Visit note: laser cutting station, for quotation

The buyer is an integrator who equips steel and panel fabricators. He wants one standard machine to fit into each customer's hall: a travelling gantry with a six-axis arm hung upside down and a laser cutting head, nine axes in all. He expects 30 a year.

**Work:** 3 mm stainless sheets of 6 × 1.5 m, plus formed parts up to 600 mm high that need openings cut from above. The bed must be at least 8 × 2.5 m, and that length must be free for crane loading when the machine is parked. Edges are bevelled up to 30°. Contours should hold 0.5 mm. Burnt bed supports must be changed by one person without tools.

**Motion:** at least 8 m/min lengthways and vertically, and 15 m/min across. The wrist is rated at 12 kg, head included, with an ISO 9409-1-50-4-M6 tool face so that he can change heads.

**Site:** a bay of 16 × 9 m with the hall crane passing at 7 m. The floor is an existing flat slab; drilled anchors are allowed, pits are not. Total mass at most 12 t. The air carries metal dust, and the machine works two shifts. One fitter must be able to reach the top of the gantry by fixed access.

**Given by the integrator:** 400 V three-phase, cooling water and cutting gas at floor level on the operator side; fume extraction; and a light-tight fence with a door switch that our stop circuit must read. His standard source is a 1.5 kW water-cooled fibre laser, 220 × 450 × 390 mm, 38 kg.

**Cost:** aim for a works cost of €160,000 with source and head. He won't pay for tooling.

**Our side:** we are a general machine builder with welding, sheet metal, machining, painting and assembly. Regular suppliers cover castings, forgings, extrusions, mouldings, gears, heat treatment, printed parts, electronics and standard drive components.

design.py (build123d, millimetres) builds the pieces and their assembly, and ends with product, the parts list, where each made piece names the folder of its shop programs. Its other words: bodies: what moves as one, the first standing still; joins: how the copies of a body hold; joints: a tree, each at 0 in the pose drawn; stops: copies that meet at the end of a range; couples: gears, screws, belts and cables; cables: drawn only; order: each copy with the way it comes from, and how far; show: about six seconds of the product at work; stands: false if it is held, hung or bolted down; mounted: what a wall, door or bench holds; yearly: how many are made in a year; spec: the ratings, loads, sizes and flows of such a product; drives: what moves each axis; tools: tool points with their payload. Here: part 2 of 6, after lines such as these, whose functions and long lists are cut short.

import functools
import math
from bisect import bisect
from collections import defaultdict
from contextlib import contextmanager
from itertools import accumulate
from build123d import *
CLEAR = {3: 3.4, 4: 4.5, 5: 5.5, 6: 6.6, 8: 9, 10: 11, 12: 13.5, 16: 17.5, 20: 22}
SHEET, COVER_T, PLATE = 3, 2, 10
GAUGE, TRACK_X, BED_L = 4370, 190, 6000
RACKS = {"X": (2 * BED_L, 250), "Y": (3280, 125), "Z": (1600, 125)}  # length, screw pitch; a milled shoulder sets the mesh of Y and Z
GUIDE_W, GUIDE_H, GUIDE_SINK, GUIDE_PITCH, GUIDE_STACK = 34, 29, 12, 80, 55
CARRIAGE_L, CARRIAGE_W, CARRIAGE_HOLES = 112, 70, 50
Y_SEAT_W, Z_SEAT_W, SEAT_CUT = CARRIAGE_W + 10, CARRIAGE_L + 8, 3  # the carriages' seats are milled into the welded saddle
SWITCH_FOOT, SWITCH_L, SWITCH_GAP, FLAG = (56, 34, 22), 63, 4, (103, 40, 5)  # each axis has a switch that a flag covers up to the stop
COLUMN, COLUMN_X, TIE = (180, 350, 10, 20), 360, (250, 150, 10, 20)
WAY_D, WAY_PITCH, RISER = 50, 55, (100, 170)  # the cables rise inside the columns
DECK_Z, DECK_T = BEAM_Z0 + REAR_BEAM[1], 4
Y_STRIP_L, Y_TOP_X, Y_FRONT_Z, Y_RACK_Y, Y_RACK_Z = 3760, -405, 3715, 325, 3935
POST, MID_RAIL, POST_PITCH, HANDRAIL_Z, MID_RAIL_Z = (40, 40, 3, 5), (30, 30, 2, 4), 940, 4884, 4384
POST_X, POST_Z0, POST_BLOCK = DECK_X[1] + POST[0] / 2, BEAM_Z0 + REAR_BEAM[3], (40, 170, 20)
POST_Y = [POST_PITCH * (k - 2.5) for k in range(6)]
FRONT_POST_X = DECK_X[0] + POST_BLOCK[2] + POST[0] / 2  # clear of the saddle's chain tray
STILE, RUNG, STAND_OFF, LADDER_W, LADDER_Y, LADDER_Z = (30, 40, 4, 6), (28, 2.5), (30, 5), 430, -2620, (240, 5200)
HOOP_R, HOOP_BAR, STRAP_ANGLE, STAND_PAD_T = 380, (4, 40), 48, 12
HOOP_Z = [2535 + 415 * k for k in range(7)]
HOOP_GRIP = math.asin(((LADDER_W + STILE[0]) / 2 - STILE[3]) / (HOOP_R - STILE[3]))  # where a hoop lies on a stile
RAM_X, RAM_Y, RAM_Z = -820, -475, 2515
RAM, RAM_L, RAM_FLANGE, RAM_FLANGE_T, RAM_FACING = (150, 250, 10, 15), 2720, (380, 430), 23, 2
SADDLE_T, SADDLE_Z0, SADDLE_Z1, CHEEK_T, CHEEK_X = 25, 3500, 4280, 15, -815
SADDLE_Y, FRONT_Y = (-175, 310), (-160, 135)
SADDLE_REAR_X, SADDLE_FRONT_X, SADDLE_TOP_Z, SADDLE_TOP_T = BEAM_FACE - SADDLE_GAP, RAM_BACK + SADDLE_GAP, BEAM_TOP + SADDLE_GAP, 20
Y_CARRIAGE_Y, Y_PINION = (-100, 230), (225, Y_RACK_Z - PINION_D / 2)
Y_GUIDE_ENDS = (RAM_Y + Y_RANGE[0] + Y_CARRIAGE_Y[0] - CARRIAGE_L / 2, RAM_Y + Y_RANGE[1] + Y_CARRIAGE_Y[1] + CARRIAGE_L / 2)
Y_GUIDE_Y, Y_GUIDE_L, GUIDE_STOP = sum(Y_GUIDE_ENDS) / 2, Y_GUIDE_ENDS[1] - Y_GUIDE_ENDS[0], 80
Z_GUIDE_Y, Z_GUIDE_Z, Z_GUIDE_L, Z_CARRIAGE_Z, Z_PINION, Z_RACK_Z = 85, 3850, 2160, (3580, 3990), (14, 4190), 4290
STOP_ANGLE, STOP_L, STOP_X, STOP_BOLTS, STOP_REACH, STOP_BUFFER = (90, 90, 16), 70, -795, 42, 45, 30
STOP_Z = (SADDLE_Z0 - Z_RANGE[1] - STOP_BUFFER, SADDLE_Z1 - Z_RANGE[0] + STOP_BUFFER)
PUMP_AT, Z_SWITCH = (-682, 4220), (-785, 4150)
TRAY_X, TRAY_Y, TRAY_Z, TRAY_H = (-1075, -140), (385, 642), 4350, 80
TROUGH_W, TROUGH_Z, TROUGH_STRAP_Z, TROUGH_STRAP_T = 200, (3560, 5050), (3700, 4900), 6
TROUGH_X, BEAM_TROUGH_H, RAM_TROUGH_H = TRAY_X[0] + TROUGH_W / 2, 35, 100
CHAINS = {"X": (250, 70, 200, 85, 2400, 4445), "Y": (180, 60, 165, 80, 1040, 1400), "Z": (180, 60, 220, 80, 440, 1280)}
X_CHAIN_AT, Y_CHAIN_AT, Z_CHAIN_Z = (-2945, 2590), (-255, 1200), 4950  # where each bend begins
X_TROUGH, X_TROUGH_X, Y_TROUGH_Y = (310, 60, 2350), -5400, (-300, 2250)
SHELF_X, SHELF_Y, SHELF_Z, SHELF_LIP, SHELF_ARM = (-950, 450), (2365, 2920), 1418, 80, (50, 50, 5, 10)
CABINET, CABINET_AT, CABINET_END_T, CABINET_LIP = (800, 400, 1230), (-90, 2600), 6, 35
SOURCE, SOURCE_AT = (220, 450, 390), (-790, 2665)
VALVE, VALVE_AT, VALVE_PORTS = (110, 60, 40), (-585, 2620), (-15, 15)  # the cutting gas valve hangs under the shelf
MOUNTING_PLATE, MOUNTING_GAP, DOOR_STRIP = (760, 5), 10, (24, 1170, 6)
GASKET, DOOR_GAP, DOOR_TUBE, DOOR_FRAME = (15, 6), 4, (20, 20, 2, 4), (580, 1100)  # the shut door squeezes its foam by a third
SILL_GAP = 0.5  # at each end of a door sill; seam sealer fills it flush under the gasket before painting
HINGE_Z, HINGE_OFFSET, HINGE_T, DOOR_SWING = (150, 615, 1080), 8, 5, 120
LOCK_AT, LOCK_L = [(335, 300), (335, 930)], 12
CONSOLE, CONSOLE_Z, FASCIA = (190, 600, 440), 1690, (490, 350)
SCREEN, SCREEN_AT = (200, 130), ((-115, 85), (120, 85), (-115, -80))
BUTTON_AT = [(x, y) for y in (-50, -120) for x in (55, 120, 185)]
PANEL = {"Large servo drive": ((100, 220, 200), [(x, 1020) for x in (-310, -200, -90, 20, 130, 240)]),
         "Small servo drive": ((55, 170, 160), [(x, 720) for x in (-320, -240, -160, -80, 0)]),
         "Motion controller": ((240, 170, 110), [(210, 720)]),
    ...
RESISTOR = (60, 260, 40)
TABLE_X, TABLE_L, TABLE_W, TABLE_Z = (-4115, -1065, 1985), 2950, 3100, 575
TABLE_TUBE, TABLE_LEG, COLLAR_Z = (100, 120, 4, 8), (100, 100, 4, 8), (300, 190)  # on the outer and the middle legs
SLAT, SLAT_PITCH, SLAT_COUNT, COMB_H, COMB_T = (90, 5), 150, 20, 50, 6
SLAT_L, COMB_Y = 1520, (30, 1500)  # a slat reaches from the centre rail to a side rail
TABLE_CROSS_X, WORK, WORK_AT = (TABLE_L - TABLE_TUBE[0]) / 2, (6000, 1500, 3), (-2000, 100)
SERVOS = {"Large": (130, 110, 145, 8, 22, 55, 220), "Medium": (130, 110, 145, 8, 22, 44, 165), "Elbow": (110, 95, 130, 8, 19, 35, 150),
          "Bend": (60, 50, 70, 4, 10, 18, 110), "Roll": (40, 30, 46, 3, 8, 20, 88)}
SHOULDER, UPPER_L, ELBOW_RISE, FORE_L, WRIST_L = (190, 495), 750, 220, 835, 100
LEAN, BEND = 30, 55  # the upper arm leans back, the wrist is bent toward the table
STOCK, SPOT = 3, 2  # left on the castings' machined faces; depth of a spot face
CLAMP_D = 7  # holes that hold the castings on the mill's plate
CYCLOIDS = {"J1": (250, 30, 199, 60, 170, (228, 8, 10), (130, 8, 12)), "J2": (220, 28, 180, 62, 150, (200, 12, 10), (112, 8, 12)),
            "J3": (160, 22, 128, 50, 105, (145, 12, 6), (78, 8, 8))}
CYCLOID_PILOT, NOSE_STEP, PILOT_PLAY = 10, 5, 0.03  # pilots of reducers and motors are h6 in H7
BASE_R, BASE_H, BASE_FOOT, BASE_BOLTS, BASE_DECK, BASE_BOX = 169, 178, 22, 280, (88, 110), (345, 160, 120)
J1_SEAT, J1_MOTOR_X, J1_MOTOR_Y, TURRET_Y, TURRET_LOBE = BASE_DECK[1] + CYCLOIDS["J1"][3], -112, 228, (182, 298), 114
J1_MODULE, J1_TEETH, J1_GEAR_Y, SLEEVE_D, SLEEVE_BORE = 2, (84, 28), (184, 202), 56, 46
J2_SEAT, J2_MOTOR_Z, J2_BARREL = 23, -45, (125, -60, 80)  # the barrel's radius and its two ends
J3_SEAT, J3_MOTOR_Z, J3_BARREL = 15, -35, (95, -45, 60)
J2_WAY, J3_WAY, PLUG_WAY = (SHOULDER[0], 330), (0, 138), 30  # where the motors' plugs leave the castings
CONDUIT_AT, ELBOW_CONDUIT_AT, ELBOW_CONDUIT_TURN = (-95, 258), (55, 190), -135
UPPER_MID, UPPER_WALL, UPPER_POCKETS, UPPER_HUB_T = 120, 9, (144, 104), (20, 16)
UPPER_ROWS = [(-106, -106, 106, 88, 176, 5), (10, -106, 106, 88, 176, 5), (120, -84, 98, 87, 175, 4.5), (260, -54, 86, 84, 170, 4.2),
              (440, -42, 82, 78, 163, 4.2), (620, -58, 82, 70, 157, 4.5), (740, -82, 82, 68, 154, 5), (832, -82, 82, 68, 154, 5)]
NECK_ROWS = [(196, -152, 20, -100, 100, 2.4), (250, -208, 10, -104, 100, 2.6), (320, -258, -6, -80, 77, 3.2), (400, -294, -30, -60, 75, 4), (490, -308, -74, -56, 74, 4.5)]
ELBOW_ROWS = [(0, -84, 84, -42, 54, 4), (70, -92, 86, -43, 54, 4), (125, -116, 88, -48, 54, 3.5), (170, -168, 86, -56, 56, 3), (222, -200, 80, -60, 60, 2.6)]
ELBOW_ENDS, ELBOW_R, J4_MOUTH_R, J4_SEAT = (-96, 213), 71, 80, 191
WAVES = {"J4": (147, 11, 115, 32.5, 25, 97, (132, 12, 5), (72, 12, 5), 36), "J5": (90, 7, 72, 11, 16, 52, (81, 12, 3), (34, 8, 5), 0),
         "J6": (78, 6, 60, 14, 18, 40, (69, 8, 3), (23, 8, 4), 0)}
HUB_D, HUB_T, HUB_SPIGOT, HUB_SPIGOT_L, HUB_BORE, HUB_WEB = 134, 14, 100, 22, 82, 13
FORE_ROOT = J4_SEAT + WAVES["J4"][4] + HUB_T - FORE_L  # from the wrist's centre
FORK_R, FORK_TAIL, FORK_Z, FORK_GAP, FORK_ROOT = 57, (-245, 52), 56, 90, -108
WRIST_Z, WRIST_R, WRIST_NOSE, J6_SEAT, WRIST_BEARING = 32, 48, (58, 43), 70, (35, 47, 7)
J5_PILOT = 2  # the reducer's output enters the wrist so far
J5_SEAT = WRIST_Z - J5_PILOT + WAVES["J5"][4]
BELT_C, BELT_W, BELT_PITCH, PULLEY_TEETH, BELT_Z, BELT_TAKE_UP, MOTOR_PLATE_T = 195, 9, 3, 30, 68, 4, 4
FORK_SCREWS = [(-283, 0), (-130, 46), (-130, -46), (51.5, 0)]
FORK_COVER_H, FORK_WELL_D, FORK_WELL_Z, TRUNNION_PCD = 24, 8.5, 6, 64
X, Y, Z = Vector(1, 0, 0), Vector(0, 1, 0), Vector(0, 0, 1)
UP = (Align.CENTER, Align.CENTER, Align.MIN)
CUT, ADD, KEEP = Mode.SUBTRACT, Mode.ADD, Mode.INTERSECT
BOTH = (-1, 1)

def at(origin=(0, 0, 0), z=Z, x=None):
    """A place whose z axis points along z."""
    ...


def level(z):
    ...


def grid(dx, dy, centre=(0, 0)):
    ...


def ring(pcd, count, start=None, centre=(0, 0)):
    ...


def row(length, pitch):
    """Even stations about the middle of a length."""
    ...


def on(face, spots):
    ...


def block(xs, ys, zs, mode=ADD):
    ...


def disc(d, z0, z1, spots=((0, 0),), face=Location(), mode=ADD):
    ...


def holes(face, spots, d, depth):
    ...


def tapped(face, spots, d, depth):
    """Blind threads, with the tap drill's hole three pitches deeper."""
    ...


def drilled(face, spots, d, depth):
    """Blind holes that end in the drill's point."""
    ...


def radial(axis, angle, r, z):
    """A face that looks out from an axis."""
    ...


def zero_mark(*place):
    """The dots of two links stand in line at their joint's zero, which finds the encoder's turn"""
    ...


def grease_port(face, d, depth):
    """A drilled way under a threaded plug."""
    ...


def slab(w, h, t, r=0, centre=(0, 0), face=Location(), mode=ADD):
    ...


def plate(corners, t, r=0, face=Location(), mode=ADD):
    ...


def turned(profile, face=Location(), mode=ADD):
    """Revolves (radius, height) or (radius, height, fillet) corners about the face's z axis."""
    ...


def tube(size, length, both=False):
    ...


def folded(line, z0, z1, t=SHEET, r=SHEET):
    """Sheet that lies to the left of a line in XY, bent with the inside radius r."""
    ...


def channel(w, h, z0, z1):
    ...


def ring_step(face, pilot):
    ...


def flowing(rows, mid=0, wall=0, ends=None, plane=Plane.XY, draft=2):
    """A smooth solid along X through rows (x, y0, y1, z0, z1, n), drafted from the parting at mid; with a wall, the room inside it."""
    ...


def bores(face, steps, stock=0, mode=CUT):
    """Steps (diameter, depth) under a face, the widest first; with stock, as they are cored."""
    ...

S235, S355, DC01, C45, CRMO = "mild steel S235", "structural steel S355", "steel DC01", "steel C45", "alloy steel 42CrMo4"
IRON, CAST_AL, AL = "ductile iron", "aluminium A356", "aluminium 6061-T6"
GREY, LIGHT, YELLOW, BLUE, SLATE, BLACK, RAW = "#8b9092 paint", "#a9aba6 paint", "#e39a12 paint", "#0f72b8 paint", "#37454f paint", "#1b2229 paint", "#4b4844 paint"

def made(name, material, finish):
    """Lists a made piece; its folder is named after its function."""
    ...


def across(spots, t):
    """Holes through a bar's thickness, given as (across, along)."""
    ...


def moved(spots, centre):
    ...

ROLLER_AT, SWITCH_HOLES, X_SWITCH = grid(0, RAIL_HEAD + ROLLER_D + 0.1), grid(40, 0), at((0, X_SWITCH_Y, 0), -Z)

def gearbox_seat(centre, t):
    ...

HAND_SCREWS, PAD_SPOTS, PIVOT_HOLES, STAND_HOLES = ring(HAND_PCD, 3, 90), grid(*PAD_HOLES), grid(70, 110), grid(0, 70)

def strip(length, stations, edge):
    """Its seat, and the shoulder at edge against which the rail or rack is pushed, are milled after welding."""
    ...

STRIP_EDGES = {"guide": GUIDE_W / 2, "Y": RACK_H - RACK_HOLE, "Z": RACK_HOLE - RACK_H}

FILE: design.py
Y_STOPS, GUIDE_STOP_SCREWS = (Y_GUIDE_ENDS[0] - GUIDE_STOP / 2, Y_GUIDE_ENDS[1] + GUIDE_STOP / 2), grid(GUIDE_STOP / 2, 0)
# The bridge's strips come in two lengths, each of which the router mills in one clamping
Y_STRIPS = {"Y guide strip": (-Y_STRIP_L / 2, Y_GUIDE_Y), "Far Y guide strip": (Y_GUIDE_Y, Y_STRIP_L / 2)}
Y_RACK_STRIP_L = len(row(*RACKS["Y"])) * RACKS["Y"][1] / 2


def y_guide_strip(start, end):
    stations = [Y_GUIDE_Y + v for v in row(Y_GUIDE_L, GUIDE_PITCH)] + [y + u for y in Y_STOPS for u, v in GUIDE_STOP_SCREWS]
    strip(end - start, [y - (start + end) / 2 for y in stations if start < y < end], STRIP_EDGES["guide"])


@made("Y guide strip", S235, GREY)
def make_y_guide_strip():
    with BuildPart() as p:
        y_guide_strip(*Y_STRIPS["Y guide strip"])
    return p.part


@made("Far Y guide strip", S235, GREY)
def make_far_y_guide_strip():
    with BuildPart() as p:
        y_guide_strip(*Y_STRIPS["Far Y guide strip"])
    return p.part


@made("Y rack strip", S235, GREY)
def make_y_rack_strip():
    with BuildPart() as p:
        strip(Y_RACK_STRIP_L, row(Y_RACK_STRIP_L, RACKS["Y"][1]), STRIP_EDGES["Y"])
    return p.part


@made("Beam trough", DC01, GREY)
def make_beam_trough():
    with BuildPart() as p:
        channel(TROUGH_W, BEAM_TROUGH_H, *Y_TROUGH_Y)
    return p.part


# ======================================================================== handrail and ladder
END_RAIL_L = POST_X - FRONT_POST_X - POST[0]


@made("Post", S235, YELLOW)
def make_post():  # stands on the rear beam's outer face, so that the walkway keeps its width
    with BuildPart() as p:
        tube(POST, HANDRAIL_Z - POST_Z0)
    return p.part


@made("Front post", S235, YELLOW)
def make_front_post():
    with BuildPart() as p:
        tube(POST, HANDRAIL_Z - DECK_Z - DECK_T)
    return p.part


@made("Post block", S235, YELLOW)
def make_post_block():  # ties a front post to the main beam, as the deck alone is too thin
    with BuildPart() as p:
        slab(*POST_BLOCK)
    return p.part


@made("Front handrail", S235, YELLOW)
def make_front_handrail():
    with BuildPart() as p:
        tube(POST, POST_Y[-1] - POST_Y[1], both=True)
    return p.part


@made("Handrail", S235, YELLOW)
def make_handrail():
    with BuildPart() as p:
        tube(POST, 2 * POST_Y[-1] + POST[0], both=True)
    return p.part


@made("End handrail", S235, YELLOW)
def make_end_handrail():
    with BuildPart() as p:
        tube(POST, END_RAIL_L + POST[0])
    return p.part


@made("Knee rail", S235, YELLOW)
def make_knee_rail():
    with BuildPart() as p:
        tube(MID_RAIL, POST_PITCH - POST[0])
    return p.part


@made("End knee rail", S235, YELLOW)
def make_end_knee_rail():
    with BuildPart() as p:
        tube(MID_RAIL, END_RAIL_L)
    return p.part


@made("Toe board", S235, YELLOW)
def make_toe_board():
    with BuildPart() as p:
        Box(5, 100, END_RAIL_L + 2 * POST[0], align=UP)
    return p.part


@made("Rear toe board", S235, YELLOW)
def make_rear_toe_board():
    with BuildPart() as p:
        Box(5, 2 * POST_Y[-1] + POST[0], 100)
    return p.part


@made("Stile", S355, YELLOW)
def make_stile():
    with BuildPart() as p:
        tube(STILE, LADDER_Z[1] - LADDER_Z[0])
    return p.part


@made("Rung", S235, YELLOW)
def make_rung():
    with BuildPart() as p:
        tube(RUNG, LADDER_W - STILE[0], both=True)
    return p.part


HOOP_TURN = 360 - 2 * math.degrees(HOOP_GRIP) + 4


@made("Hoop", S235, YELLOW)
def make_hoop():
    with BuildPart() as p:
        with BuildSketch(Plane.XZ):
            with Locations((HOOP_R + HOOP_BAR[0] / 2, 0)):
                Rectangle(*HOOP_BAR)
        revolve(axis=Axis.Z, revolution_arc=HOOP_TURN)
    return p.part


@made("Cage strap", S235, YELLOW)
def make_cage_strap():
    with BuildPart() as p:
        Box(*HOOP_BAR, HOOP_Z[-1] - HOOP_Z[0] + HOOP_BAR[1], align=UP)
    return p.part


STAND_Y = -(GAUGE + TIE[0]) / 2


@made("Stand-off", S355, YELLOW)
def make_stand_off():
    with BuildPart() as p:
        tube(STAND_OFF, STAND_Y - STAND_PAD_T - LADDER_Y - STILE[1] / 2)
    return p.part


@made("Stand-off pad", S355, YELLOW)
def make_stand_off_pad():
    with BuildPart() as p:
        slab(70, 100, STAND_PAD_T, 8)
        holes(level(STAND_PAD_T), STAND_HOLES, CLEAR[10], STAND_PAD_T)
    return p.part


# ======================================================================== saddle and ram
CARRIAGE_SPOTS = grid(CARRIAGE_HOLES, CARRIAGE_HOLES)
Y_FRONT_SCREWS = [spot for y in Y_CARRIAGE_Y for spot in moved(CARRIAGE_SPOTS, (y, Y_FRONT_Z))]
Y_TOP_SCREWS = [spot for y in Y_CARRIAGE_Y for spot in moved(CARRIAGE_SPOTS, (Y_TOP_X, y))]
Z_CARRIAGE_AT = [(s * Z_GUIDE_Y, z) for z in Z_CARRIAGE_Z for s in BOTH]
Z_SCREWS = [spot for centre in Z_CARRIAGE_AT for spot in moved(CARRIAGE_SPOTS, centre)]
SADDLE_IN = (SADDLE_FRONT_X + SADDLE_T, SADDLE_REAR_X - SADDLE_T)
PUMP_HOLES = grid(170, 0, PUMP_AT)
SADDLE_CLAMPS = {"rear": [(-120, 3850), (230, 3580)], "front": [(-110, 3790), (90, 3690)]}  # holes that hold the plates on the mill


def seat_edges(middle, width=Y_SEAT_W):
    return middle - width / 2, middle + width / 2


@made("Saddle rear plate", S355, BLACK)
def make_saddle_rear_plate():
    with BuildPart() as p:
        block(SADDLE_Y, (SADDLE_Z0, SADDLE_TOP_Z), (0, SADDLE_T))
        block(SADDLE_Y, seat_edges(Y_FRONT_Z), (SADDLE_T - SEAT_CUT, SADDLE_T), CUT)
        gearbox_seat(Y_PINION, SADDLE_T)
        holes(level(SADDLE_T), Y_FRONT_SCREWS + SADDLE_CLAMPS["rear"], CLEAR[8], SADDLE_T)
        for z in Z_CARRIAGE_Z:  # a driver reaches the Z carriages' screws through these windows
            slab(250, 80, SADDLE_T, 15, (0, z), mode=CUT)
    return p.part


@made("Saddle front plate", S355, BLACK)
def make_saddle_front_plate():
    with BuildPart() as p:
        block(FRONT_Y, (SADDLE_Z0, SADDLE_Z1), (0, SADDLE_T))
        for z in Z_CARRIAGE_Z:
            block(FRONT_Y, seat_edges(z, Z_SEAT_W), (0, SEAT_CUT), CUT)
        gearbox_seat(Z_PINION, SADDLE_T)
        holes(level(SADDLE_T), Z_SCREWS + SADDLE_CLAMPS["front"], CLEAR[8], SADDLE_T)
        slab(76, 76, SADDLE_T, 13, (Y_CARRIAGE_Y[0] + 2, Y_FRONT_Z), mode=CUT)
    return p.part


@made("Saddle top plate", S355, BLACK)
def make_saddle_top_plate():
    with BuildPart() as p:
        block((SADDLE_IN[1], seat_edges(Y_TOP_X)[1]), SADDLE_Y, (0, SADDLE_TOP_T))
        block(seat_edges(Y_TOP_X), SADDLE_Y, (0, SEAT_CUT), CUT)
        holes(level(SADDLE_TOP_T), Y_TOP_SCREWS, CLEAR[8], SADDLE_TOP_T)
    return p.part


@made("Saddle cheek", S355, BLACK)
def make_saddle_cheek():
    with BuildPart() as p:
        plate([(CHEEK_X, SADDLE_Z0), (SADDLE_IN[1], SADDLE_Z0), (SADDLE_IN[1], SADDLE_Z1 - 40), (SADDLE_IN[1] - 40, SADDLE_Z1), (CHEEK_X, SADDLE_Z1)], CHEEK_T)
        holes(level(CHEEK_T), PUMP_HOLES, 6, CHEEK_T)
        holes(level(CHEEK_T), moved(SWITCH_HOLES, Z_SWITCH), 5, CHEEK_T)
        holes(level(CHEEK_T), [Z_SWITCH], 19, CHEEK_T)
    return p.part


@made("Reference flag", S235, GREY)
def make_reference_flag():
    with BuildPart() as p:
        slab(*FLAG, centre=(FLAG[0] / 2, 0))
    return p.part


WING_X = (-780, SADDLE_REAR_X)


@made("Saddle wing", S355, BLACK)
def make_saddle_wing():
    with BuildPart() as p:
        block(WING_X, (SADDLE_Z0, TRAY_Z), (0, PLATE))
        slab(120, 110, PLATE, 20, (-700, Y_PINION[1] + 10), mode=CUT)
    return p.part


@made("Tray bracket", S235, YELLOW)
def make_tray_bracket():
    reach = TRAY_Y[1] - SADDLE_Y[1] - PLATE - 60
    with BuildPart() as p:
        plate([(0, 0), (0, -170), (15, -170), (reach, -15), (reach, 0)], 6)
    return p.part


TRAY_W, TRAY_MID, TRAY_WAYS, TRAY_WAY_D = TRAY_Y[1] - TRAY_Y[0], sum(TRAY_Y) / 2, [(-800, 500), (-340, 500)], 40


@made("Chain tray", DC01, YELLOW)
def make_chain_tray():  # its length runs along X, and its x along the bridge
    with BuildPart() as p:
        channel(TRAY_W, TRAY_H, *TRAY_X)
        block((TRAY_W / 2 - 12, TRAY_W), (-1, TRAY_H), (Y_CHAIN_AT[0] - 115, TRAY_X[1]), CUT)  # the bridge's chain comes in here
        holes(*across([(y - TRAY_MID, x) for x, y in TRAY_WAYS], 2 * SHEET), TRAY_WAY_D, SHEET)
    return p.part


Z_CHAIN_Y = RAM[1] / 2 + TROUGH_STRAP_T + SHEET + CHAINS["Z"][1] / 2
UPRIGHT_Y = Z_CHAIN_Y + 2 * CHAINS["Z"][2] + CHAINS["Z"][1] / 2


@made("Chain upright", S235, YELLOW)
def make_chain_upright():
    with BuildPart() as p:
        block((-TROUGH_W / 2, TROUGH_W / 2), (TRAY_Z + SHEET + 4, TRAY_Z + 350), (0, 5))
    return p.part


RAM_Z0 = RAM_Z + RAM_FLANGE_T
STRAP_HOLES, STOP_HOLES = [(-850, 0), (-826, 0)], grid(36, 0)
EYE_AT = [(-165, 185), (165, -185)]
BASE_DOWELS = [(s * 115, s * 115) for s in BOTH]  # they locate the arm under the ram
RAM_DOWELS = [(-x, y) for x, y in BASE_DOWELS]


@made("Ram tube", S355, GREY)
def make_ram_tube():
    with BuildPart() as p:
        tube(RAM, RAM_L)
        for z in TROUGH_STRAP_Z:
            holes(at((-RAM_X, RAM[1] / 2, z - RAM_Z0), Y, X), STRAP_HOLES, 8, RAM[2])
        for z, s in zip(STOP_Z, BOTH):
            holes(at((STOP_X - RAM_X, -RAM[1] / 2, z + s * STOP_BOLTS - RAM_Z0), -Y, X), STOP_HOLES, 10, RAM[2])
        for z in (3250, 4675):  # lifting holes
            holes(at((-25, -RAM[1] / 2, z - RAM_Z0), -Y, X), [(0, 0)], 40, RAM[2])
    return p.part


RAM_CLAMPS = [(x, -y) for x, y in EYE_AT]  # holes that hold the flange on the mill


@made("Ram flange", S355, GREY)
def make_ram_flange():
    with BuildPart() as p:
        slab(*RAM_FLANGE, RAM_FLANGE_T, 15)
        holes(level(RAM_FLANGE_T), grid(BASE_BOLTS, BASE_BOLTS), 16, RAM_FLANGE_T)
        holes(level(RAM_FLANGE_T), EYE_AT, 12, RAM_FLANGE_T)
        holes(level(RAM_FLANGE_T), RAM_DOWELS, 10, RAM_FLANGE_T)
        holes(level(RAM_FLANGE_T), RAM_CLAMPS, CLAMP_D, RAM_FLANGE_T)
    return p.part


@made("Ram cap", S235, GREY)
def make_ram_cap():
    with BuildPart() as p:
        slab(RAM[0], RAM[1], 5, RAM[3])
    return p.part


@made("Z guide strip", S235, GREY)
def make_z_guide_strip():
    with BuildPart() as p:
        strip(Z_GUIDE_L, row(Z_GUIDE_L, GUIDE_PITCH), STRIP_EDGES["guide"])
    return p.part


@made("Z rack strip", S235, GREY)
def make_z_rack_strip():
    with BuildPart() as p:
        strip(RACKS["Z"][0], row(*RACKS["Z"]), STRIP_EDGES["Z"])
    return p.part


@made("Ram stop", S355, GREY)
def make_ram_stop():  # an angle: its x leg carries the buffer, its y leg lies on the ram
    w, h, t = STOP_ANGLE
    with BuildPart() as p:
        plate([(0, 0), (w, 0), (w, t), (t, t), (t, h), (0, h)], STOP_L, face=level(-STOP_L / 2))
        holes(at((t, STOP_BOLTS, 0), X, Z), STOP_HOLES, CLEAR[10], t)
        holes(at((STOP_REACH, t, 0), Y), [(0, 0)], CLEAR[10], t)
    return p.part


@made("Ram trough", DC01, YELLOW)
def make_ram_trough():
    with BuildPart() as p:
        channel(TROUGH_W, RAM_TROUGH_H, *TROUGH_Z)
    return p.part


@made("Trough strap", S235, YELLOW)
def make_trough_strap():
    with BuildPart() as p:
        block((TRAY_X[0] + 15, STRAP_HOLES[1][0] + 10), (-25, 25), (0, TROUGH_STRAP_T))
        holes(level(TROUGH_STRAP_T), STRAP_HOLES, CLEAR[8], TROUGH_STRAP_T)
    return p.part


# ======================================================================== shelf, cabinet and console
SHELF_W, SHELF_MID = SHELF_Y[1] - SHELF_Y[0], sum(SHELF_Y) / 2
SHELF_ARM_Y = (GAUGE + COLUMN[1]) / 2
CABINET_BOLTS, SOURCE_BOLTS = grid(CABINET[0] - 100, CABINET[1] - 100), grid(SOURCE[0] - 50, SOURCE[1] - 60)
FLOOR_GLANDS, VALVE_BOLTS = [(x, 90) for x in (-200, -110, -20, 70, 160)], grid(VALVE[0] - 30, 0)
CABINET_EYES = grid(CABINET[0] - 60, CABINET[1] - 80)
REAR_WALL = at((CABINET[0] / 2, 0, 0), X)  # the side that looks away from the cut
SWITCH_FACE, RESISTOR_FACE, RESISTOR_WAY = REAR_WALL * Pos(110, 400), REAR_WALL * Pos(-140, 700), REAR_WALL * Pos(-70, 560)
FLOOR_EARTH, DOOR_EARTH, RESISTOR_WAY_D, LOCK_HOLES = (290, 60), (-335, 470), 16.5, grid(0, 40)
HINGE_AXIS, LEAF_HOLES, WING_HOLES = Pos(CABINET[0] / 2 + HINGE_OFFSET, CABINET[1] / 2 + HINGE_OFFSET), grid(0, 36, (-43, 0)), grid(0, 36, (70, 0))
LEAF_FACE, WING_FACE = at((-HINGE_OFFSET, 0, 0), X), at((0, DOOR_GAP + SHEET - HINGE_OFFSET, 0), Y, -X)  # where a hinge lies on the wall and on the door
# The fan blows filtered air in low, and keeps the cabinet over the hall's pressure: face, frame, cut-out, screw pitch, depth inside
VENTS = {"Filter fan": (REAR_WALL * Pos(15, 190), 255, 215, 238, 100), "Outlet filter": (REAR_WALL * Pos(15, 1050), 255, 215, 238, 25),
         "Small outlet filter": (at((-CABINET[0] / 2, 15, 1010), -X, -Y), 152, 118, 135, 20)}


def panel_holes(size):
    return grid(0, size[1] + 16)


@made("Shelf arm", S235, GREY)
def make_shelf_arm():
    with BuildPart() as p:
        tube(SHELF_ARM, SHELF_Y[1] - SHELF_ARM_Y - 10)
    return p.part


@made("Shelf", DC01, GREY)
def make_shelf():  # its length runs along X, its y down
    with BuildPart() as p:
        channel(SHELF_W, SHELF_LIP, *SHELF_X)
        for s in BOTH:
            block((SHELF_W / 2 - 12, SHELF_W), (-1, SHELF_LIP), [s * COLUMN_X + k * (SHELF_ARM[0] / 2 + 5) for k in BOTH], CUT)
        for spots, centre, d in ((CABINET_BOLTS + [FLOOR_EARTH], CABINET_AT, CLEAR[6]), (SOURCE_BOLTS, SOURCE_AT, CLEAR[8]), (VALVE_BOLTS, VALVE_AT, CLEAR[6]), (FLOOR_GLANDS, CABINET_AT, WAY_D + 20)):
            holes(*across([(SHELF_MID - y, x) for x, y in moved(spots, centre)], 2 * SHEET), d, SHEET)
    return p.part


CABINET_LINE = [(s * (CABINET[0] / 2 - lip), k * CABINET[1] / 2) for s in BOTH for lip, k in ((CABINET_LIP, 1), (0, 1), (0, -1))[::-s]]
PANEL_FACE = at((0, SHEET + MOUNTING_GAP + MOUNTING_PLATE[1] - CABINET[1] / 2, 0), Y, -X)
DOOR_FACE, DOOR_MIDDLE = at((0, CABINET[1] / 2 + DOOR_GAP, 0), Y, -X), (0, CABINET[2] / 2)


@made("Cabinet shell", DC01, LIGHT)
def make_cabinet_shell():
    with BuildPart() as p:
        folded(CABINET_LINE, 0, CABINET[2])
        for z in HINGE_Z:
            holes(HINGE_AXIS * level(z) * LEAF_FACE, LEAF_HOLES, CLEAR[5], SHEET)
        for face, frame, cut_out, pitch, depth in VENTS.values():
            slab(cut_out, cut_out, -SHEET, 4, face=face, mode=CUT)
            holes(face, grid(pitch, pitch), CLEAR[5], SHEET)
        holes(RESISTOR_FACE, panel_holes(RESISTOR), CLEAR[5], SHEET)
        holes(RESISTOR_WAY, [(0, 0)], RESISTOR_WAY_D, SHEET)
        holes(SWITCH_FACE, [(0, 0)], 22.5, SHEET)
    return p.part


@made("Mounting plate", S235, LIGHT)
def make_mounting_plate():
    w, t = MOUNTING_PLATE
    with BuildPart() as p:
        block((-w / 2, w / 2), (CABINET_END_T, CABINET[2] - CABINET_END_T), (0, t))
        for name, (size, spots) in PANEL.items():
            holes(level(t), [hole for spot in spots for hole in moved(panel_holes(size), spot)], 5, t)
    return p.part


@made("Door strip", S235, LIGHT)
def make_door_strip():  # takes the hinges' screws
    with BuildPart() as p:
        slab(*DOOR_STRIP, 3, DOOR_MIDDLE)
        holes(level(DOOR_STRIP[2]), [(0, z + v) for z in HINGE_Z for u, v in LEAF_HOLES], 5, DOOR_STRIP[2])
    return p.part


@made("Door sill", DC01, LIGHT)
def make_door_sill():  # with the shell's lips, two of them make the gasket's seat
    with BuildPart() as p:
        slab(CABINET[0] - 2 * (CABINET_LIP + SILL_GAP), CABINET_LIP, SHEET)
    return p.part


def cabinet_end():
    slab(CABINET[0] - 2 * SHEET, CABINET[1] - 2 * SHEET, CABINET_END_T, SHEET + 1)


@made("Cabinet floor", S235, LIGHT)
def make_cabinet_floor():
    with BuildPart() as p:
        cabinet_end()
        holes(level(CABINET_END_T), CABINET_BOLTS + [FLOOR_EARTH], 6, CABINET_END_T)
        holes(level(CABINET_END_T), FLOOR_GLANDS, WAY_D, CABINET_END_T)
    return p.part


@made("Cabinet roof", S235, LIGHT)
def make_cabinet_roof():
    with BuildPart() as p:
        cabinet_end()
        holes(level(CABINET_END_T), CABINET_EYES, CLEAR[12], CABINET_END_T)
    return p.part


@made("Cabinet door", DC01, LIGHT)
def make_cabinet_door():
    with BuildPart() as p:
        slab(CABINET[0] - 8, CABINET[2] - 10, SHEET, 6, DOOR_MIDDLE)
        holes(level(SHEET), [spot for z in HINGE_Z for spot in moved(WING_HOLES, (-HINGE_AXIS.position.X, z))], CLEAR[5], SHEET)
        holes(level(SHEET), [DOOR_EARTH], CLEAR[6], SHEET)
        holes(level(SHEET), LOCK_AT, 22.5, SHEET)
        holes(level(SHEET), [hole for spot in LOCK_AT for hole in moved(LOCK_HOLES, spot)], CLEAR[5], SHEET)
    return p.part


@made("Door upright", S235, LIGHT)
def make_door_upright():
    with BuildPart() as p:
        tube(DOOR_TUBE, DOOR_FRAME[1] + DOOR_TUBE[0], both=True)
    return p.part


@made("Door rail", S235, LIGHT)
def make_door_rail():
    with BuildPart() as p:
        tube(DOOR_TUBE, DOOR_FRAME[0] - DOOR_TUBE[0], both=True)
    return p.part


FASCIA_HOLES, SCREEN_HOLES = grid(FASCIA[0] - 20, FASCIA[1] - 20), grid(SCREEN[0] - 14, 0)


@made("Console fascia", DC01, "#6f7270 paint")
def make_console_fascia():
    with BuildPart() as p:
        slab(*FASCIA, SHEET, 4)
        holes(level(SHEET), FASCIA_HOLES, CLEAR[5], SHEET)
        holes(level(SHEET), BUTTON_AT, 22.5, SHEET)
        for centre in SCREEN_AT:
            slab(SCREEN[0] - 28, SCREEN[1] - 20, SHEET, 3, centre, mode=CUT)
            holes(level(SHEET), moved(SCREEN_HOLES, centre), 3, SHEET)
    return p.part


@made("Console hatch", DC01, "#2b3238 paint")
def make_console_hatch():
    with BuildPart() as p:
        slab(*SCREEN, SHEET, 4)
        holes(level(SHEET), SCREEN_HOLES, CLEAR[3], SHEET)
    return p.part


# ======================================================================== table
SLAT_X = [SLAT_PITCH * (k + 0.5) for k in range(SLAT_COUNT // 2)]


@made("Table side rail", S235, RAW)
def make_table_side_rail():
    with BuildPart() as p:
        tube(TABLE_TUBE, TABLE_L, both=True)
    return p.part


@made("Table cross rail", S235, RAW)
def make_table_cross_rail():
    with BuildPart() as p:
        tube(TABLE_TUBE, TABLE_W - 2 * TABLE_TUBE[0], both=True)
    return p.part


@made("Table centre rail", S235, RAW)
def make_table_centre_rail():  # carries the inner ends of the slats
    with BuildPart() as p:
        tube(TABLE_TUBE, TABLE_CROSS_X - TABLE_TUBE[0], both=True)
    return p.part


@made("Table leg", S235, RAW)
def make_table_leg():
    with BuildPart() as p:
        tube(TABLE_LEG, TABLE_Z - TABLE_TUBE[1] - PLATE)
    return p.part


@made("Table foot", S235, RAW)
def make_table_foot():  # is shimmed level and anchored
    with BuildPart() as p:
        slab(120, 190, PLATE, 6)
        holes(level(PLATE), grid(0, 150), CLEAR[12], PLATE)
    return p.part


@made("Leg collar", S235, RAW)
def make_leg_collar():
    with BuildPart() as p:
        slab(170, 170, PLATE, 6)
        slab(*TABLE_LEG[:2], PLATE, TABLE_LEG[3], mode=CUT)
    return p.part


@made("Comb", S235, RAW)
def make_comb():
    with BuildPart() as p:
        block((0, SLAT_X[-1] + 45), (0, COMB_H), (0, COMB_T))
        with BuildSketch():
            with Locations(*[(x, COMB_H) for x in SLAT_X]):
                Rectangle(SLAT[1] + 0.4, COMB_H)
        extrude(amount=COMB_T, mode=CUT)
    return p.part


@made("Slat", S235, RAW)
def make_slat():  # its notches drop over the combs
    with BuildPart() as p:
        block((-SLAT_L / 2, SLAT_L / 2), (0, SLAT[0]), (0, SLAT[1]))
        with BuildSketch():
            with GridLocations(COMB_Y[1] - COMB_Y[0], 1, 2, 1):
                Rectangle(COMB_T + 0.4, COMB_H)
        extrude(amount=SLAT[1], mode=CUT)
    return p.part

# ======================================================================== the arm's castings
# Each is its skin, less its cored room, less the seats and holes that are machined.
ALONG_Y = Plane(origin=(0, 0, 0), x_dir=Y, z_dir=Z)  # rows that rise along Y; their y is -X
RISE = at(z=Y, x=X)  # a face that looks along Y; its y is -Z
BASE_LUGS, BASE_PAD_R, BASE_CLAMPS = grid(BASE_BOLTS, BASE_BOLTS), 105, ring(254, 4)
BOX_FACE = at((-BASE_BOX[0], 0, BASE_BOX[2] / 2), -X, -Y)
BOX_SCREWS = grid(BASE_BOX[1] - 24, BASE_BOX[2] - 24)
BASE_SEATS = [(at((0, 0, BASE_DECK[1] + 2)), [(CYCLOIDS["J1"][4], 2), (SLEEVE_D, BASE_DECK[1] - BASE_DECK[0] + 6)])]
# Grease goes in at each reducer's spur gears, passes its discs, and leaves beyond its carrier: face, thread, depth
GREASE_PORTS = {"J1 inlet": (radial(RISE, 90, BASE_R - 2, 200), 10, 78), "J1 outlet": (radial(Location(), 90, BASE_R - 1, 99), 16, 131),
                "J2 inlet": (radial(Pos(*SHOULDER), 75, J2_BARREL[0], -14), 10, 52), "J3 inlet": (radial(Location(), 270, J3_BARREL[0], -9), 10, 44)}


def barrel(radius, z0, z1, centre):
    taper = math.tan(math.radians(2))
    turned([(0, z0), (radius + taper * z0, z0, 8), (radius, 0), (radius - taper * z1, z1, 6), (0, z1)], Pos(*centre))


@functools.cache
def base_skin():
    length, width, height = BASE_BOX
    with BuildPart() as skin:
        turned([(0, -STOCK), (BASE_R + 2, -STOCK), (BASE_R - 3, BASE_H, 4), (BASE_R - 16, BASE_H, 4), (BASE_R - 20, BASE_DECK[1] - 1, 5),
                (BASE_PAD_R, BASE_DECK[1] - 1), (BASE_PAD_R - 4, BASE_DECK[1] + 2 + STOCK), (0, BASE_DECK[1] + 2 + STOCK)])
        with BuildSketch(Plane.XY.offset(-STOCK)):  # the four lugs
            with Locations(Rot(0, 0, 45), Rot(0, 0, -45)):
                SlotCenterToCenter(BASE_BOLTS * math.sqrt(2), 56)
        extrude(amount=BASE_FOOT + STOCK, taper=3)
        with BuildSketch(Plane.XY.offset(-STOCK)):  # the connector box
            with Locations((-(length + 6 + 155) / 2, 0)):
                Rectangle(length + 6 - 155, width + 4)
            with Locations((-155, 0)):
                Rectangle(60, width + 4)
            Circle(BASE_R - 12, mode=CUT)
        extrude(amount=height + STOCK, taper=1.5)
    return skin.part

@functools.cache
def base_room():
    with BuildPart() as room:
        slab(BASE_BOX[1] - 36, BASE_BOX[2] - 26, 120 - BASE_BOX[0], 18, (0, -1), BOX_FACE)
        disc(2 * BASE_R, 0, BASE_H, mode=CUT)
        turned([(0, -20), (BASE_R - 24, -20), (BASE_R - 24, 12), (BASE_R - 12, 24), (BASE_R - 13, BASE_DECK[0], 8), (SLEEVE_D / 2 - STOCK, BASE_DECK[0]),
                (SLEEVE_D / 2 - STOCK, BASE_DECK[1] + 20), (0, BASE_DECK[1] + 20)])
        slab(90, 56, -(BASE_BOX[0] - 120), 12, (0, -6), BOX_FACE)
        slab(BASE_BOX[1] + 10, BASE_BOX[2] + 8, 20, face=BOX_FACE)  # the core forms the box's face
    return room.part


@made("Base", IRON, BLUE)
def make_base():
    pcd, count, size = CYCLOIDS["J1"][6]
    with BuildPart() as base:
        add(base_skin())
        add(base_room(), mode=CUT)
        split(bisect_by=Plane.XY, keep=Keep.TOP)
        disc(2 * BASE_PAD_R, 0, STOCK, face=BASE_SEATS[0][0], mode=CUT)
        bores(*BASE_SEATS[0])
        holes(level(BASE_FOOT), BASE_LUGS, CLEAR[16], BASE_FOOT)
        holes(level(BASE_FOOT), BASE_LUGS, 30, SPOT)
        deck = at((0, 0, BASE_DECK[0]), -Z)
        holes(deck, BASE_CLAMPS, CLAMP_D, 24)
        holes(deck, ring(pcd, count), CLEAR[size], 24)
        holes(deck, ring(pcd, count), 22, SPOT)
        tapped(BOX_FACE, BOX_SCREWS, 5, 11)
        drilled(at(z=-Z), [(x, -y) for x, y in BASE_DOWELS], 10.02, 12)
        grease_port(*GREASE_PORTS["J1 outlet"])
        drilled(level(BASE_DECK[1]), [(0, 35)], 4.2, 11)
        zero_mark(Location(), 270, BASE_R - 2.5, BASE_H - 10)
    return base.part


J1_FACE, J1_WELL = at((0, J1_SEAT, 0), -Y, X), at((J1_MOTOR_X, TURRET_Y[1], 0), Y, X)
J2_FACE, J2_WELL = at((*SHOULDER, J2_BARREL[2])), at((*SHOULDER, J2_BARREL[1]), -Z)
J1_CAP_PCD, J2_COVER_PCD, J3_COVER_PCD = 206, 206, 158
CONDUIT_FACE, J1_BOSS_R, TURRET_CLAMPS = at((*CONDUIT_AT, 150)), 150, grid(40, 228, (6, 0))
TURRET_SEATS = [(J1_FACE, [(CYCLOIDS["J1"][2], CYCLOID_PILOT + 2), (184, 38), (SLEEVE_D + 16, J1_MOTOR_Y - J1_SEAT + 4)]),
                (J1_WELL, [(170, TURRET_Y[1] - J1_MOTOR_Y), (SERVOS["Medium"][1], TURRET_Y[1] - J1_MOTOR_Y + 8)]),
                (J2_FACE, [(CYCLOIDS["J2"][0] + 4, J2_BARREL[2] - J2_SEAT), (CYCLOIDS["J2"][2], J2_BARREL[2] - J2_SEAT + CYCLOID_PILOT + 2)]),
                (J2_WELL, [(176, J2_MOTOR_Z - J2_BARREL[1]), (SERVOS["Large"][1], J2_MOTOR_Z - J2_BARREL[1] + 22)])]
REDUCER_SEATS = {"J1": J1_FACE, "J2": at((*SHOULDER, J2_SEAT)), "J3": level(J3_SEAT)}
MOTOR_SEATS = {"J1": (at((J1_MOTOR_X, J1_MOTOR_Y, 0), Y, X), "Medium"), "J2": (at((*SHOULDER, J2_MOTOR_Z), -Z), "Large"), "J3": (at((0, 0, J3_MOTOR_Z), -Z), "Elbow")}


def drive_seats(joint, case_depth, motor_depth):
    """Threads of a joint's reducer and motor, and the steps of their O-rings."""
    (pcd, count, screw), (face, size) = CYCLOIDS[joint][5], MOTOR_SEATS[joint]
    tapped(REDUCER_SEATS[joint], ring(pcd, count), screw, case_depth)
    ring_step(REDUCER_SEATS[joint], CYCLOIDS[joint][2])
    tapped(face, ring(SERVOS[size][2], 4), SERVOS[size][3], motor_depth)
    ring_step(face, SERVOS[size][1])


@functools.cache
def turret_skin():
    low, top = TURRET_Y
    with BuildPart() as skin:
        turned([(0, J1_SEAT - 14), (J1_BOSS_R - 2, J1_SEAT - 1.5), (J1_BOSS_R, low), (BASE_R - 2, low + 2.5, 4), (BASE_R - 2, 232, 50), (135, top - 9, 30), (0, top + 2)], RISE)
        turned([(0, low), (TURRET_LOBE - 6, low + 9, 18), (TURRET_LOBE, 235), (TURRET_LOBE, top + 1.5), (0, top + 12)], Pos(J1_MOTOR_X, 0, 0) * RISE)
        add(flowing(NECK_ROWS, plane=ALONG_Y))
        barrel(J2_BARREL[0], J2_BARREL[1] - STOCK, J2_BARREL[2], SHOULDER)
        turned([(0, 0), (36, 0), (31, CONDUIT_FACE.position.Z, 3), (0, CONDUIT_FACE.position.Z)], Pos(*CONDUIT_AT))  # boss of the conduit fitting
    return skin.part


@functools.cache
def turret_room():
    top = TURRET_Y[1]
    with BuildPart() as hollow:
        add(flowing([(222, *NECK_ROWS[1][1:]), (275, -226, 4, -96, 92, 2.8), *NECK_ROWS[2:4]], wall=13, plane=ALONG_Y))
        block((-200, 400), (J1_MOTOR_Y - 3, 500), (-200, 200), KEEP)
        plate([(120, 200), (300, 200), (300, 330)], 400, face=level(-200), mode=CUT)
        disc(2 * J2_BARREL[0] - 4, -200, 200, [SHOULDER], mode=CUT)
    with BuildPart() as room:
        add(hollow.part)
        turned([(0, J1_MOTOR_Y - 2), (BASE_R - 18, J1_MOTOR_Y - 2, 5), (127, top - 22, 14), (0, top - 18)], RISE)
        turned([(0, J1_MOTOR_Y - 2), (94, J1_MOTOR_Y - 2, 5), (94, top + 30), (0, top + 30)], Pos(J1_MOTOR_X, 0, 0) * RISE)
        disc(166, J1_MOTOR_Y - 5, J1_MOTOR_Y + STOCK, [(J1_MOTOR_X, 0)], RISE, CUT)  # the motor's pad
        disc(64, J1_GEAR_Y[0] - 6, J1_MOTOR_Y, [(J1_MOTOR_X, 0)], RISE)  # room of the pinion
        disc(SERVOS["Medium"][1] - 2 * STOCK, J1_MOTOR_Y - 8, J1_MOTOR_Y + 10, [(J1_MOTOR_X, 0)], RISE)
        bores(*TURRET_SEATS[0], STOCK, ADD)
        disc(SLEEVE_D + 16 - 2 * STOCK, J1_SEAT - 25, J1_MOTOR_Y + 10, face=RISE)
        bores(*TURRET_SEATS[2], STOCK, ADD)
        turned([(0, -24), (76, -24, 8), (76, J2_SEAT), (0, J2_SEAT)], Pos(*SHOULDER))  # grease room of the spur gears
        disc(SERVOS["Large"][1] - 2 * STOCK, J2_BARREL[1] - 25, J2_BARREL[2] + 25, [SHOULDER])
    return room.part


@made("Turret", IRON, BLUE)
def make_turret():
    with BuildPart() as turret:
        add(turret_skin())
        add(turret_room(), mode=CUT)
        disc(2 * J1_BOSS_R + 4, 0, 10, face=J1_FACE, mode=CUT)
        disc(2 * TURRET_LOBE + 4, 0, 24, face=J1_WELL, mode=CUT)
        disc(2 * J2_BARREL[0] + 4, 0, 8, face=J2_WELL, mode=CUT)
        for face, steps in TURRET_SEATS:
            bores(face, steps)
        for joint in ("J1", "J2"):
            drive_seats(joint, 20, 12)
        tapped(J1_WELL, ring(J1_CAP_PCD, 4), 5, 9)
        tapped(J2_WELL, ring(J2_COVER_PCD, 4), 5, 10)
        holes(RISE * level(TURRET_Y[1] - 5), TURRET_CLAMPS, 8, 25)  # plugged once the turret is milled
        holes(J1_FACE * level(2 * STOCK), TURRET_CLAMPS, CLAMP_D, 70)
        holes(CONDUIT_FACE, [(0, 0)], 34, 85)
        holes(at((*J2_WAY, -85), -Z), [(0, 0)], PLUG_WAY, 45)
        tapped(CONDUIT_FACE, grid(0, 47), 4, 8)
        for port in ("J1 inlet", "J2 inlet"):
            grease_port(*GREASE_PORTS[port])
        zero_mark(RISE, 270, BASE_R - 2, TURRET_Y[0] + 11)
        zero_mark(Pos(*SHOULDER), LEAN, J2_BARREL[0] - 2.5, J2_BARREL[2] - 12)
    return turret.part


GREASE_PLUGS = grid(0, 28)  # the spent grease of J2 and J3 leaves here
UPPER_HUBS = [(0, J2_SEAT + CYCLOIDS["J2"][3], CYCLOIDS["J2"]), (UPPER_L, J3_SEAT + CYCLOIDS["J3"][3], CYCLOIDS["J3"])]


@functools.cache
def upper_arm_skin():
    with BuildPart() as skin:
        add(flowing(UPPER_ROWS, UPPER_MID, ends=(106, 82)))
        for x, z, size in UPPER_HUBS:  # the pads that lie on the reducers
            r = size[4] / 2 + 14
            turned([(0, z - 2 - STOCK), (r, z - 2 - STOCK, 2), (r + 3, UPPER_MID - 6), (0, UPPER_MID - 6)], Pos(x, 0))
            turned([(0, z - 8), (0.25 * size[4] + 3, z - 8), (0.25 * size[4], z + 5, 3), (0, z + 5)], Pos(x, 0), CUT)
    return skin.part


@functools.cache
def upper_arm_room():
    with BuildPart() as room:
        add(flowing([(20, -100, 102, 96, 176, 4), *UPPER_ROWS[2:-2], (735, -76, 78, 74, 154, 4)], UPPER_MID, UPPER_WALL))
        for (x, z, size), d, t in zip(UPPER_HUBS, UPPER_POCKETS, UPPER_HUB_T):
            disc(d + 26, z - 5, z + t, [(x, 0)], mode=CUT)
            turned([(0, z + t), (d / 2, z + t, 4), (d / 2 + 4, 205), (0, 205)], Pos(x, 0))
    return room.part


@made("Upper arm", IRON, BLUE)
def make_upper_arm():
    with BuildPart() as arm:
        add(upper_arm_skin())
        add(upper_arm_room(), mode=CUT)
        for (x, z, size), t in zip(UPPER_HUBS, UPPER_HUB_T):
            pcd, count, screw = size[6]
            face = at((x, 0, z - 2), -Z)
            disc(size[4] + 34, 0, STOCK, face=face, mode=CUT)
            bores(face, [(size[4], 2)])
            holes(at((x, 0, z + t)), ring(pcd, count), CLEAR[screw], t)
            holes(at((x, 0, z + t)), ring(pcd, count), 1.5 * screw + 3, SPOT)
            holes(at((x, 0, z + t)), GREASE_PLUGS, 8, t - 5)
        zero_mark(Location(), 270, UPPER_ROWS[0][2], UPPER_MID)
        zero_mark(Pos(UPPER_L, 0), 90, UPPER_ROWS[-1][2], UPPER_MID)
    return arm.part


J3_FACE, J3_WELL = at((0, 0, J3_BARREL[2])), at((0, 0, J3_BARREL[1]), -Z)
J4_FACE, ELBOW_BACK = at((ELBOW_ENDS[1], ELBOW_RISE, 0), X), at((ELBOW_ENDS[0], ELBOW_RISE, 0), -X)
ELBOW_CONDUIT_FACE, ELBOW_MOUTH, ELBOW_LID_PCD = at((*ELBOW_CONDUIT_AT, 72)), 90, 104
ELBOW_SEATS = [(J3_FACE, [(CYCLOIDS["J3"][0] + 4, J3_BARREL[2] - J3_SEAT), (CYCLOIDS["J3"][2], J3_BARREL[2] - J3_SEAT + CYCLOID_PILOT + 2)]),
               (J3_WELL, [(146, J3_MOTOR_Z - J3_BARREL[1]), (SERVOS["Elbow"][1], J3_MOTOR_Z - J3_BARREL[1] + 20)]),
               (J4_FACE, [(WAVES["J4"][0] + 2, ELBOW_ENDS[1] - J4_SEAT), (WAVES["J4"][2], ELBOW_ENDS[1] - J4_SEAT + 26)])]


@functools.cache
def elbow_skin():
    back, front = ELBOW_ENDS
    with BuildPart() as skin:
        barrel(J3_BARREL[0], J3_BARREL[1] - STOCK, J3_BARREL[2], (0, 0))
        add(flowing(ELBOW_ROWS, plane=ALONG_Y))
        turned([(0, back - STOCK - 1), (60, back - STOCK + 1, 3), (ELBOW_R, back + 40, 90), (ELBOW_R, 130, 100), (J4_MOUTH_R, J4_SEAT - 8, 100),
                (J4_MOUTH_R, front + STOCK - 1, 3), (0, front + STOCK + 1)], at((0, ELBOW_RISE, 0), X))
        turned([(0, 0), (33, 0), (30, ELBOW_CONDUIT_FACE.position.Z, 3), (0, ELBOW_CONDUIT_FACE.position.Z)], Pos(*ELBOW_CONDUIT_AT))
    return skin.part


@functools.cache
def elbow_room():
    back, front = ELBOW_ENDS
    with BuildPart() as hollow:
        add(flowing([(60, *ELBOW_ROWS[1][1:]), ELBOW_ROWS[2], (170, -150, 80, -56, 56, 3), (200, -160, 70, -58, 58, 2.6)], wall=9, plane=ALONG_Y))
        disc(2 * J3_BARREL[0] - 2, -100, 100, mode=CUT)
    with BuildPart() as room:
        add(hollow.part)
        pilot = WAVES["J4"][2] / 2 - STOCK
        turned([(0, back - 25), (ELBOW_MOUTH / 2, back - 25), (ELBOW_MOUTH / 2, back + 18), (ELBOW_R - 9, back + 58, 20), (ELBOW_R - 9, J4_SEAT - 22, 5),
                (pilot, J4_SEAT - 22), (pilot, front + 25), (0, front + 25)], at((0, ELBOW_RISE, 0), X))
        for seat in ELBOW_SEATS[::2]:
            bores(*seat, STOCK, ADD)
        turned([(0, -17), (54, -17, 6), (54, J3_SEAT), (0, J3_SEAT)])  # grease room of the spur gears
        disc(SERVOS["Elbow"][1] - 2 * STOCK, J3_BARREL[1] - 25, J3_BARREL[2] + 25)
    return room.part


@made("Elbow housing", CAST_AL, BLUE)
def make_elbow_housing():
    with BuildPart() as elbow:
        add(elbow_skin())
        add(elbow_room(), mode=CUT)
        disc(2 * J3_BARREL[0] + 4, 0, STOCK, face=J3_WELL, mode=CUT)
        for face in (J4_FACE, ELBOW_BACK):
            disc(2 * J4_MOUTH_R + 8, 0, 10, face=face, mode=CUT)
        for face, steps in ELBOW_SEATS:
            bores(face, steps)
        drive_seats("J3", 15, 17)
        tapped(J3_WELL, ring(J3_COVER_PCD, 4, 0), 4, 9)
        tapped(at((J4_SEAT, ELBOW_RISE, 0), X), ring(*WAVES["J4"][6][:2]), 5, 11)
        tapped(ELBOW_BACK, ring(ELBOW_LID_PCD, 4), 4, 9)
        holes(ELBOW_CONDUIT_FACE, [(0, 0)], 30, 40)
        holes(at((*J3_WAY, -55), -Z), [(0, 0)], PLUG_WAY, 30)
        tapped(ELBOW_CONDUIT_FACE * Rot(0, 0, ELBOW_CONDUIT_TURN), grid(0, 47), 4, 8)
        grease_port(*GREASE_PORTS["J3 inlet"])
        zero_mark(Location(), 180 + LEAN, J3_BARREL[0] - 1.5, J3_BARREL[2] - 12)
        zero_mark(J4_FACE, 0, J4_MOUTH_R, -8)
    return elbow.part


HUB_FACE, ROOT_FACE, BELT_SIDE, CABLE_SIDE = at((FORE_ROOT - HUB_T, 0, 0), X), at((FORE_ROOT, 0, 0), -X), at((0, 0, FORK_Z)), at((0, 0, -FORK_Z), -Z)
MOTOR_PLATE_SCREWS, FORK_CLAMPS = grid(92, 44, (-BELT_C, 0)), grid(134, 34, (-199, 0))
ROOT_SEAT_R, SINK_D = HUB_D / 2 - 0.5, 13.5
FOREARM_SEATS = [(ROOT_FACE, [(HUB_SPIGOT, HUB_SPIGOT_L + 1)]), (BELT_SIDE, [(WAVES["J5"][0] + 2, FORK_Z - J5_SEAT), (WAVES["J5"][2], FORK_Z - WRIST_Z + 2)]),
                 (CABLE_SIDE, [(52, FORK_Z - WRIST_Z + 2)])]


def root_screws(hub, r):
    """Faces of the six screws that go through the forearm's collar into the hub's spigot."""
    return [hub * Rot(0, 0, 30 + 60 * k) * at((r, 0, HUB_T + HUB_SPIGOT_L / 2), X) for k in range(6)]


def fork_outline(inset, z):
    with BuildSketch(Plane.XY.offset(z)) as outline:
        tail, r, lean = FORK_TAIL[1] - inset, FORK_R - inset, math.asin((FORK_R - FORK_TAIL[1]) / -FORK_TAIL[0])
        a, b = (FORK_TAIL[0] - tail * math.sin(lean), tail * math.cos(lean)), (-r * math.sin(lean), r * math.cos(lean))
        with BuildLine():
            Line(a, b)
            ThreePointArc(b, (r, 0), (b[0], -b[1]))
            Line((b[0], -b[1]), (a[0], -a[1]))
            ThreePointArc((a[0], -a[1]), (FORK_TAIL[0] - tail, 0), a)
        make_face()
    return outline.sketch


@functools.cache
def forearm_skin():
    with BuildPart() as skin:
        loft([fork_outline(0, -FORK_Z - STOCK), fork_outline(-1.5, 0), fork_outline(0, FORK_Z + STOCK)], ruled=True)
        turned([(0, FORE_ROOT - STOCK - 1), (HUB_D / 2, FORE_ROOT - STOCK + 1), (HUB_D / 2, FORE_ROOT + 20, 12), (54, FORE_ROOT + 62, 120),
                (48, FORK_TAIL[0] - 40), (47, FORK_TAIL[0] + 10), (0, FORK_TAIL[0] + 10)], at(z=X))
        for face in (BELT_SIDE, CABLE_SIDE):  # dimples for the heads of the clamping screws
            for dimple in on(face, FORK_CLAMPS):
                turned([(0, -5), (6.5, -5), (8, STOCK + 1), (0, STOCK + 1)], dimple, CUT)
    return skin.part


@functools.cache
def forearm_room():
    with BuildPart() as gap:
        slab(240, 150, FORK_GAP, face=at((FORK_ROOT + 120, 0, -FORK_GAP / 2)))
        fillet(gap.edges().filter_by(Axis.Y).group_by(Axis.X)[0], 10)
        for side in BOTH:  # the bosses round the wrist's axis
            disc(2 * WRIST_R, side * (WRIST_Z + 2), side * FORK_Z, mode=CUT)
    with BuildPart() as room:
        add(gap.part)
        core = HUB_SPIGOT / 2 - STOCK
        turned([(0, FORE_ROOT - 30), (core, FORE_ROOT - 30), (core, FORE_ROOT + 35), (45, FORE_ROOT + 65), (41, FORK_TAIL[0] - 50),
                (32, FORK_TAIL[0] - 20), (32, FORK_TAIL[0]), (0, FORK_TAIL[0])], at(z=X))
        slab(140, 84, FORK_GAP - 2, 20, (-BELT_C + 5, 0), level(1 - FORK_GAP / 2))  # room of the bend motor, and its two windows
        slab(72, 68, 2 * FORK_Z + 50, 6, (-BELT_C, 0), level(-FORK_Z - 25))
        for seat in FOREARM_SEATS[1:]:
            bores(*seat, STOCK, ADD)
    return room.part


@made("Forearm", CAST_AL, BLUE)
def make_forearm():
    with BuildPart() as arm:
        add(forearm_skin())
        add(forearm_room(), mode=CUT)
        block((FORE_ROOT, 100), (-100, 100), (-100, 100), KEEP)
        for face in (BELT_SIDE, CABLE_SIDE):
            slab(400, 130, 10, centre=(-120, 0), face=face, mode=CUT)
            tapped(face, FORK_SCREWS, 4, 7.2)
            holes(face, FORK_CLAMPS, CLAMP_D, 36)
        for face, steps in FOREARM_SEATS:
            bores(face, steps)
        for seat in root_screws(HUB_FACE, ROOT_SEAT_R):
            turned([(0, -24), (CLEAR[6] / 2, -24), (CLEAR[6] / 2, (CLEAR[6] - SINK_D) / 2), (SINK_D / 2 + 1, 1), (0, 1)], seat, CUT)
        tapped(level(J5_SEAT), ring(*WAVES["J5"][6][:2]), 3, 6)
        tapped(BELT_SIDE, MOTOR_PLATE_SCREWS, 4, 7.2)
        tapped(CABLE_SIDE, ring(TRUNNION_PCD, 4), 4, 9)
        zero_mark(HUB_FACE, 0, HUB_D / 2, HUB_T + 8)
        zero_mark(Location(), 270, FORK_R, FORK_Z - 6)
    return arm.part


J6_FACE, WRIST_DRIVEN, WRIST_CARRIED = at((J6_SEAT, 0, 0), X), at((0, 0, WRIST_Z)), at((0, 0, -WRIST_Z), -Z)
WRIST_SEATS = [(J6_FACE, [(WAVES["J6"][2], WAVES["J6"][3] + 2)]), (WRIST_DRIVEN, [(WAVES["J5"][5], J5_PILOT)]),
               (WRIST_CARRIED, [(WRIST_BEARING[1], 10)])]  # bored through, so that the second bearing floats


@functools.cache
def wrist_skin():
    start, r = WRIST_NOSE
    with BuildPart() as skin:
        barrel(WRIST_R, -WRIST_Z - STOCK, WRIST_Z + STOCK, (0, 0))
        turned([(0, 20), (34, 20), (34, start - 9), (r - 1, start - 6, 3), (r, J6_SEAT + STOCK - 1), (0, J6_SEAT + STOCK + 1)], at(z=X))
    return skin.part


@functools.cache
def wrist_room():
    with BuildPart() as room:
        turned([(0, -24), (WRIST_R - 8, -24, 6), (WRIST_R - 8, 24, 6), (0, 24)])
        slab(48, 46, 6 + J6_SEAT, 8, face=at((24, 0, 0), X))
        bores(*WRIST_SEATS[0], STOCK, ADD)  # the reducer's seat is cored round, so that the nose has an even wall
    return room.part


@made("Wrist body", CAST_AL, BLUE)
def make_wrist_body():
    pcd, count, size = WAVES["J5"][7]
    with BuildPart() as wrist:
        add(wrist_skin())
        add(wrist_room(), mode=CUT)
        disc(100, 0, 10, face=J6_FACE, mode=CUT)
        for face in (WRIST_DRIVEN, WRIST_CARRIED):
            disc(2 * WRIST_R, 0, STOCK, face=face, mode=CUT)
        for face, steps in WRIST_SEATS:
            bores(face, steps)
        holes(WRIST_DRIVEN, ring(pcd, count), CLEAR[size], 10)
        holes(at((0, 0, 24), -Z), ring(pcd, count), 9.5, SPOT)
        tapped(J6_FACE, ring(*WAVES["J6"][6][:2]), 3, 7)
        zero_mark(Location(), 270 - BEND, WRIST_R - 0.5, 20)
        zero_mark(J6_FACE, 180, WRIST_NOSE[1] - 0.5, -7)
    return wrist.part


# ======================================================================== the arm's smaller pieces
SLEEVE_Y = (BASE_DECK[0] + 2, J1_MOTOR_Y + 8)
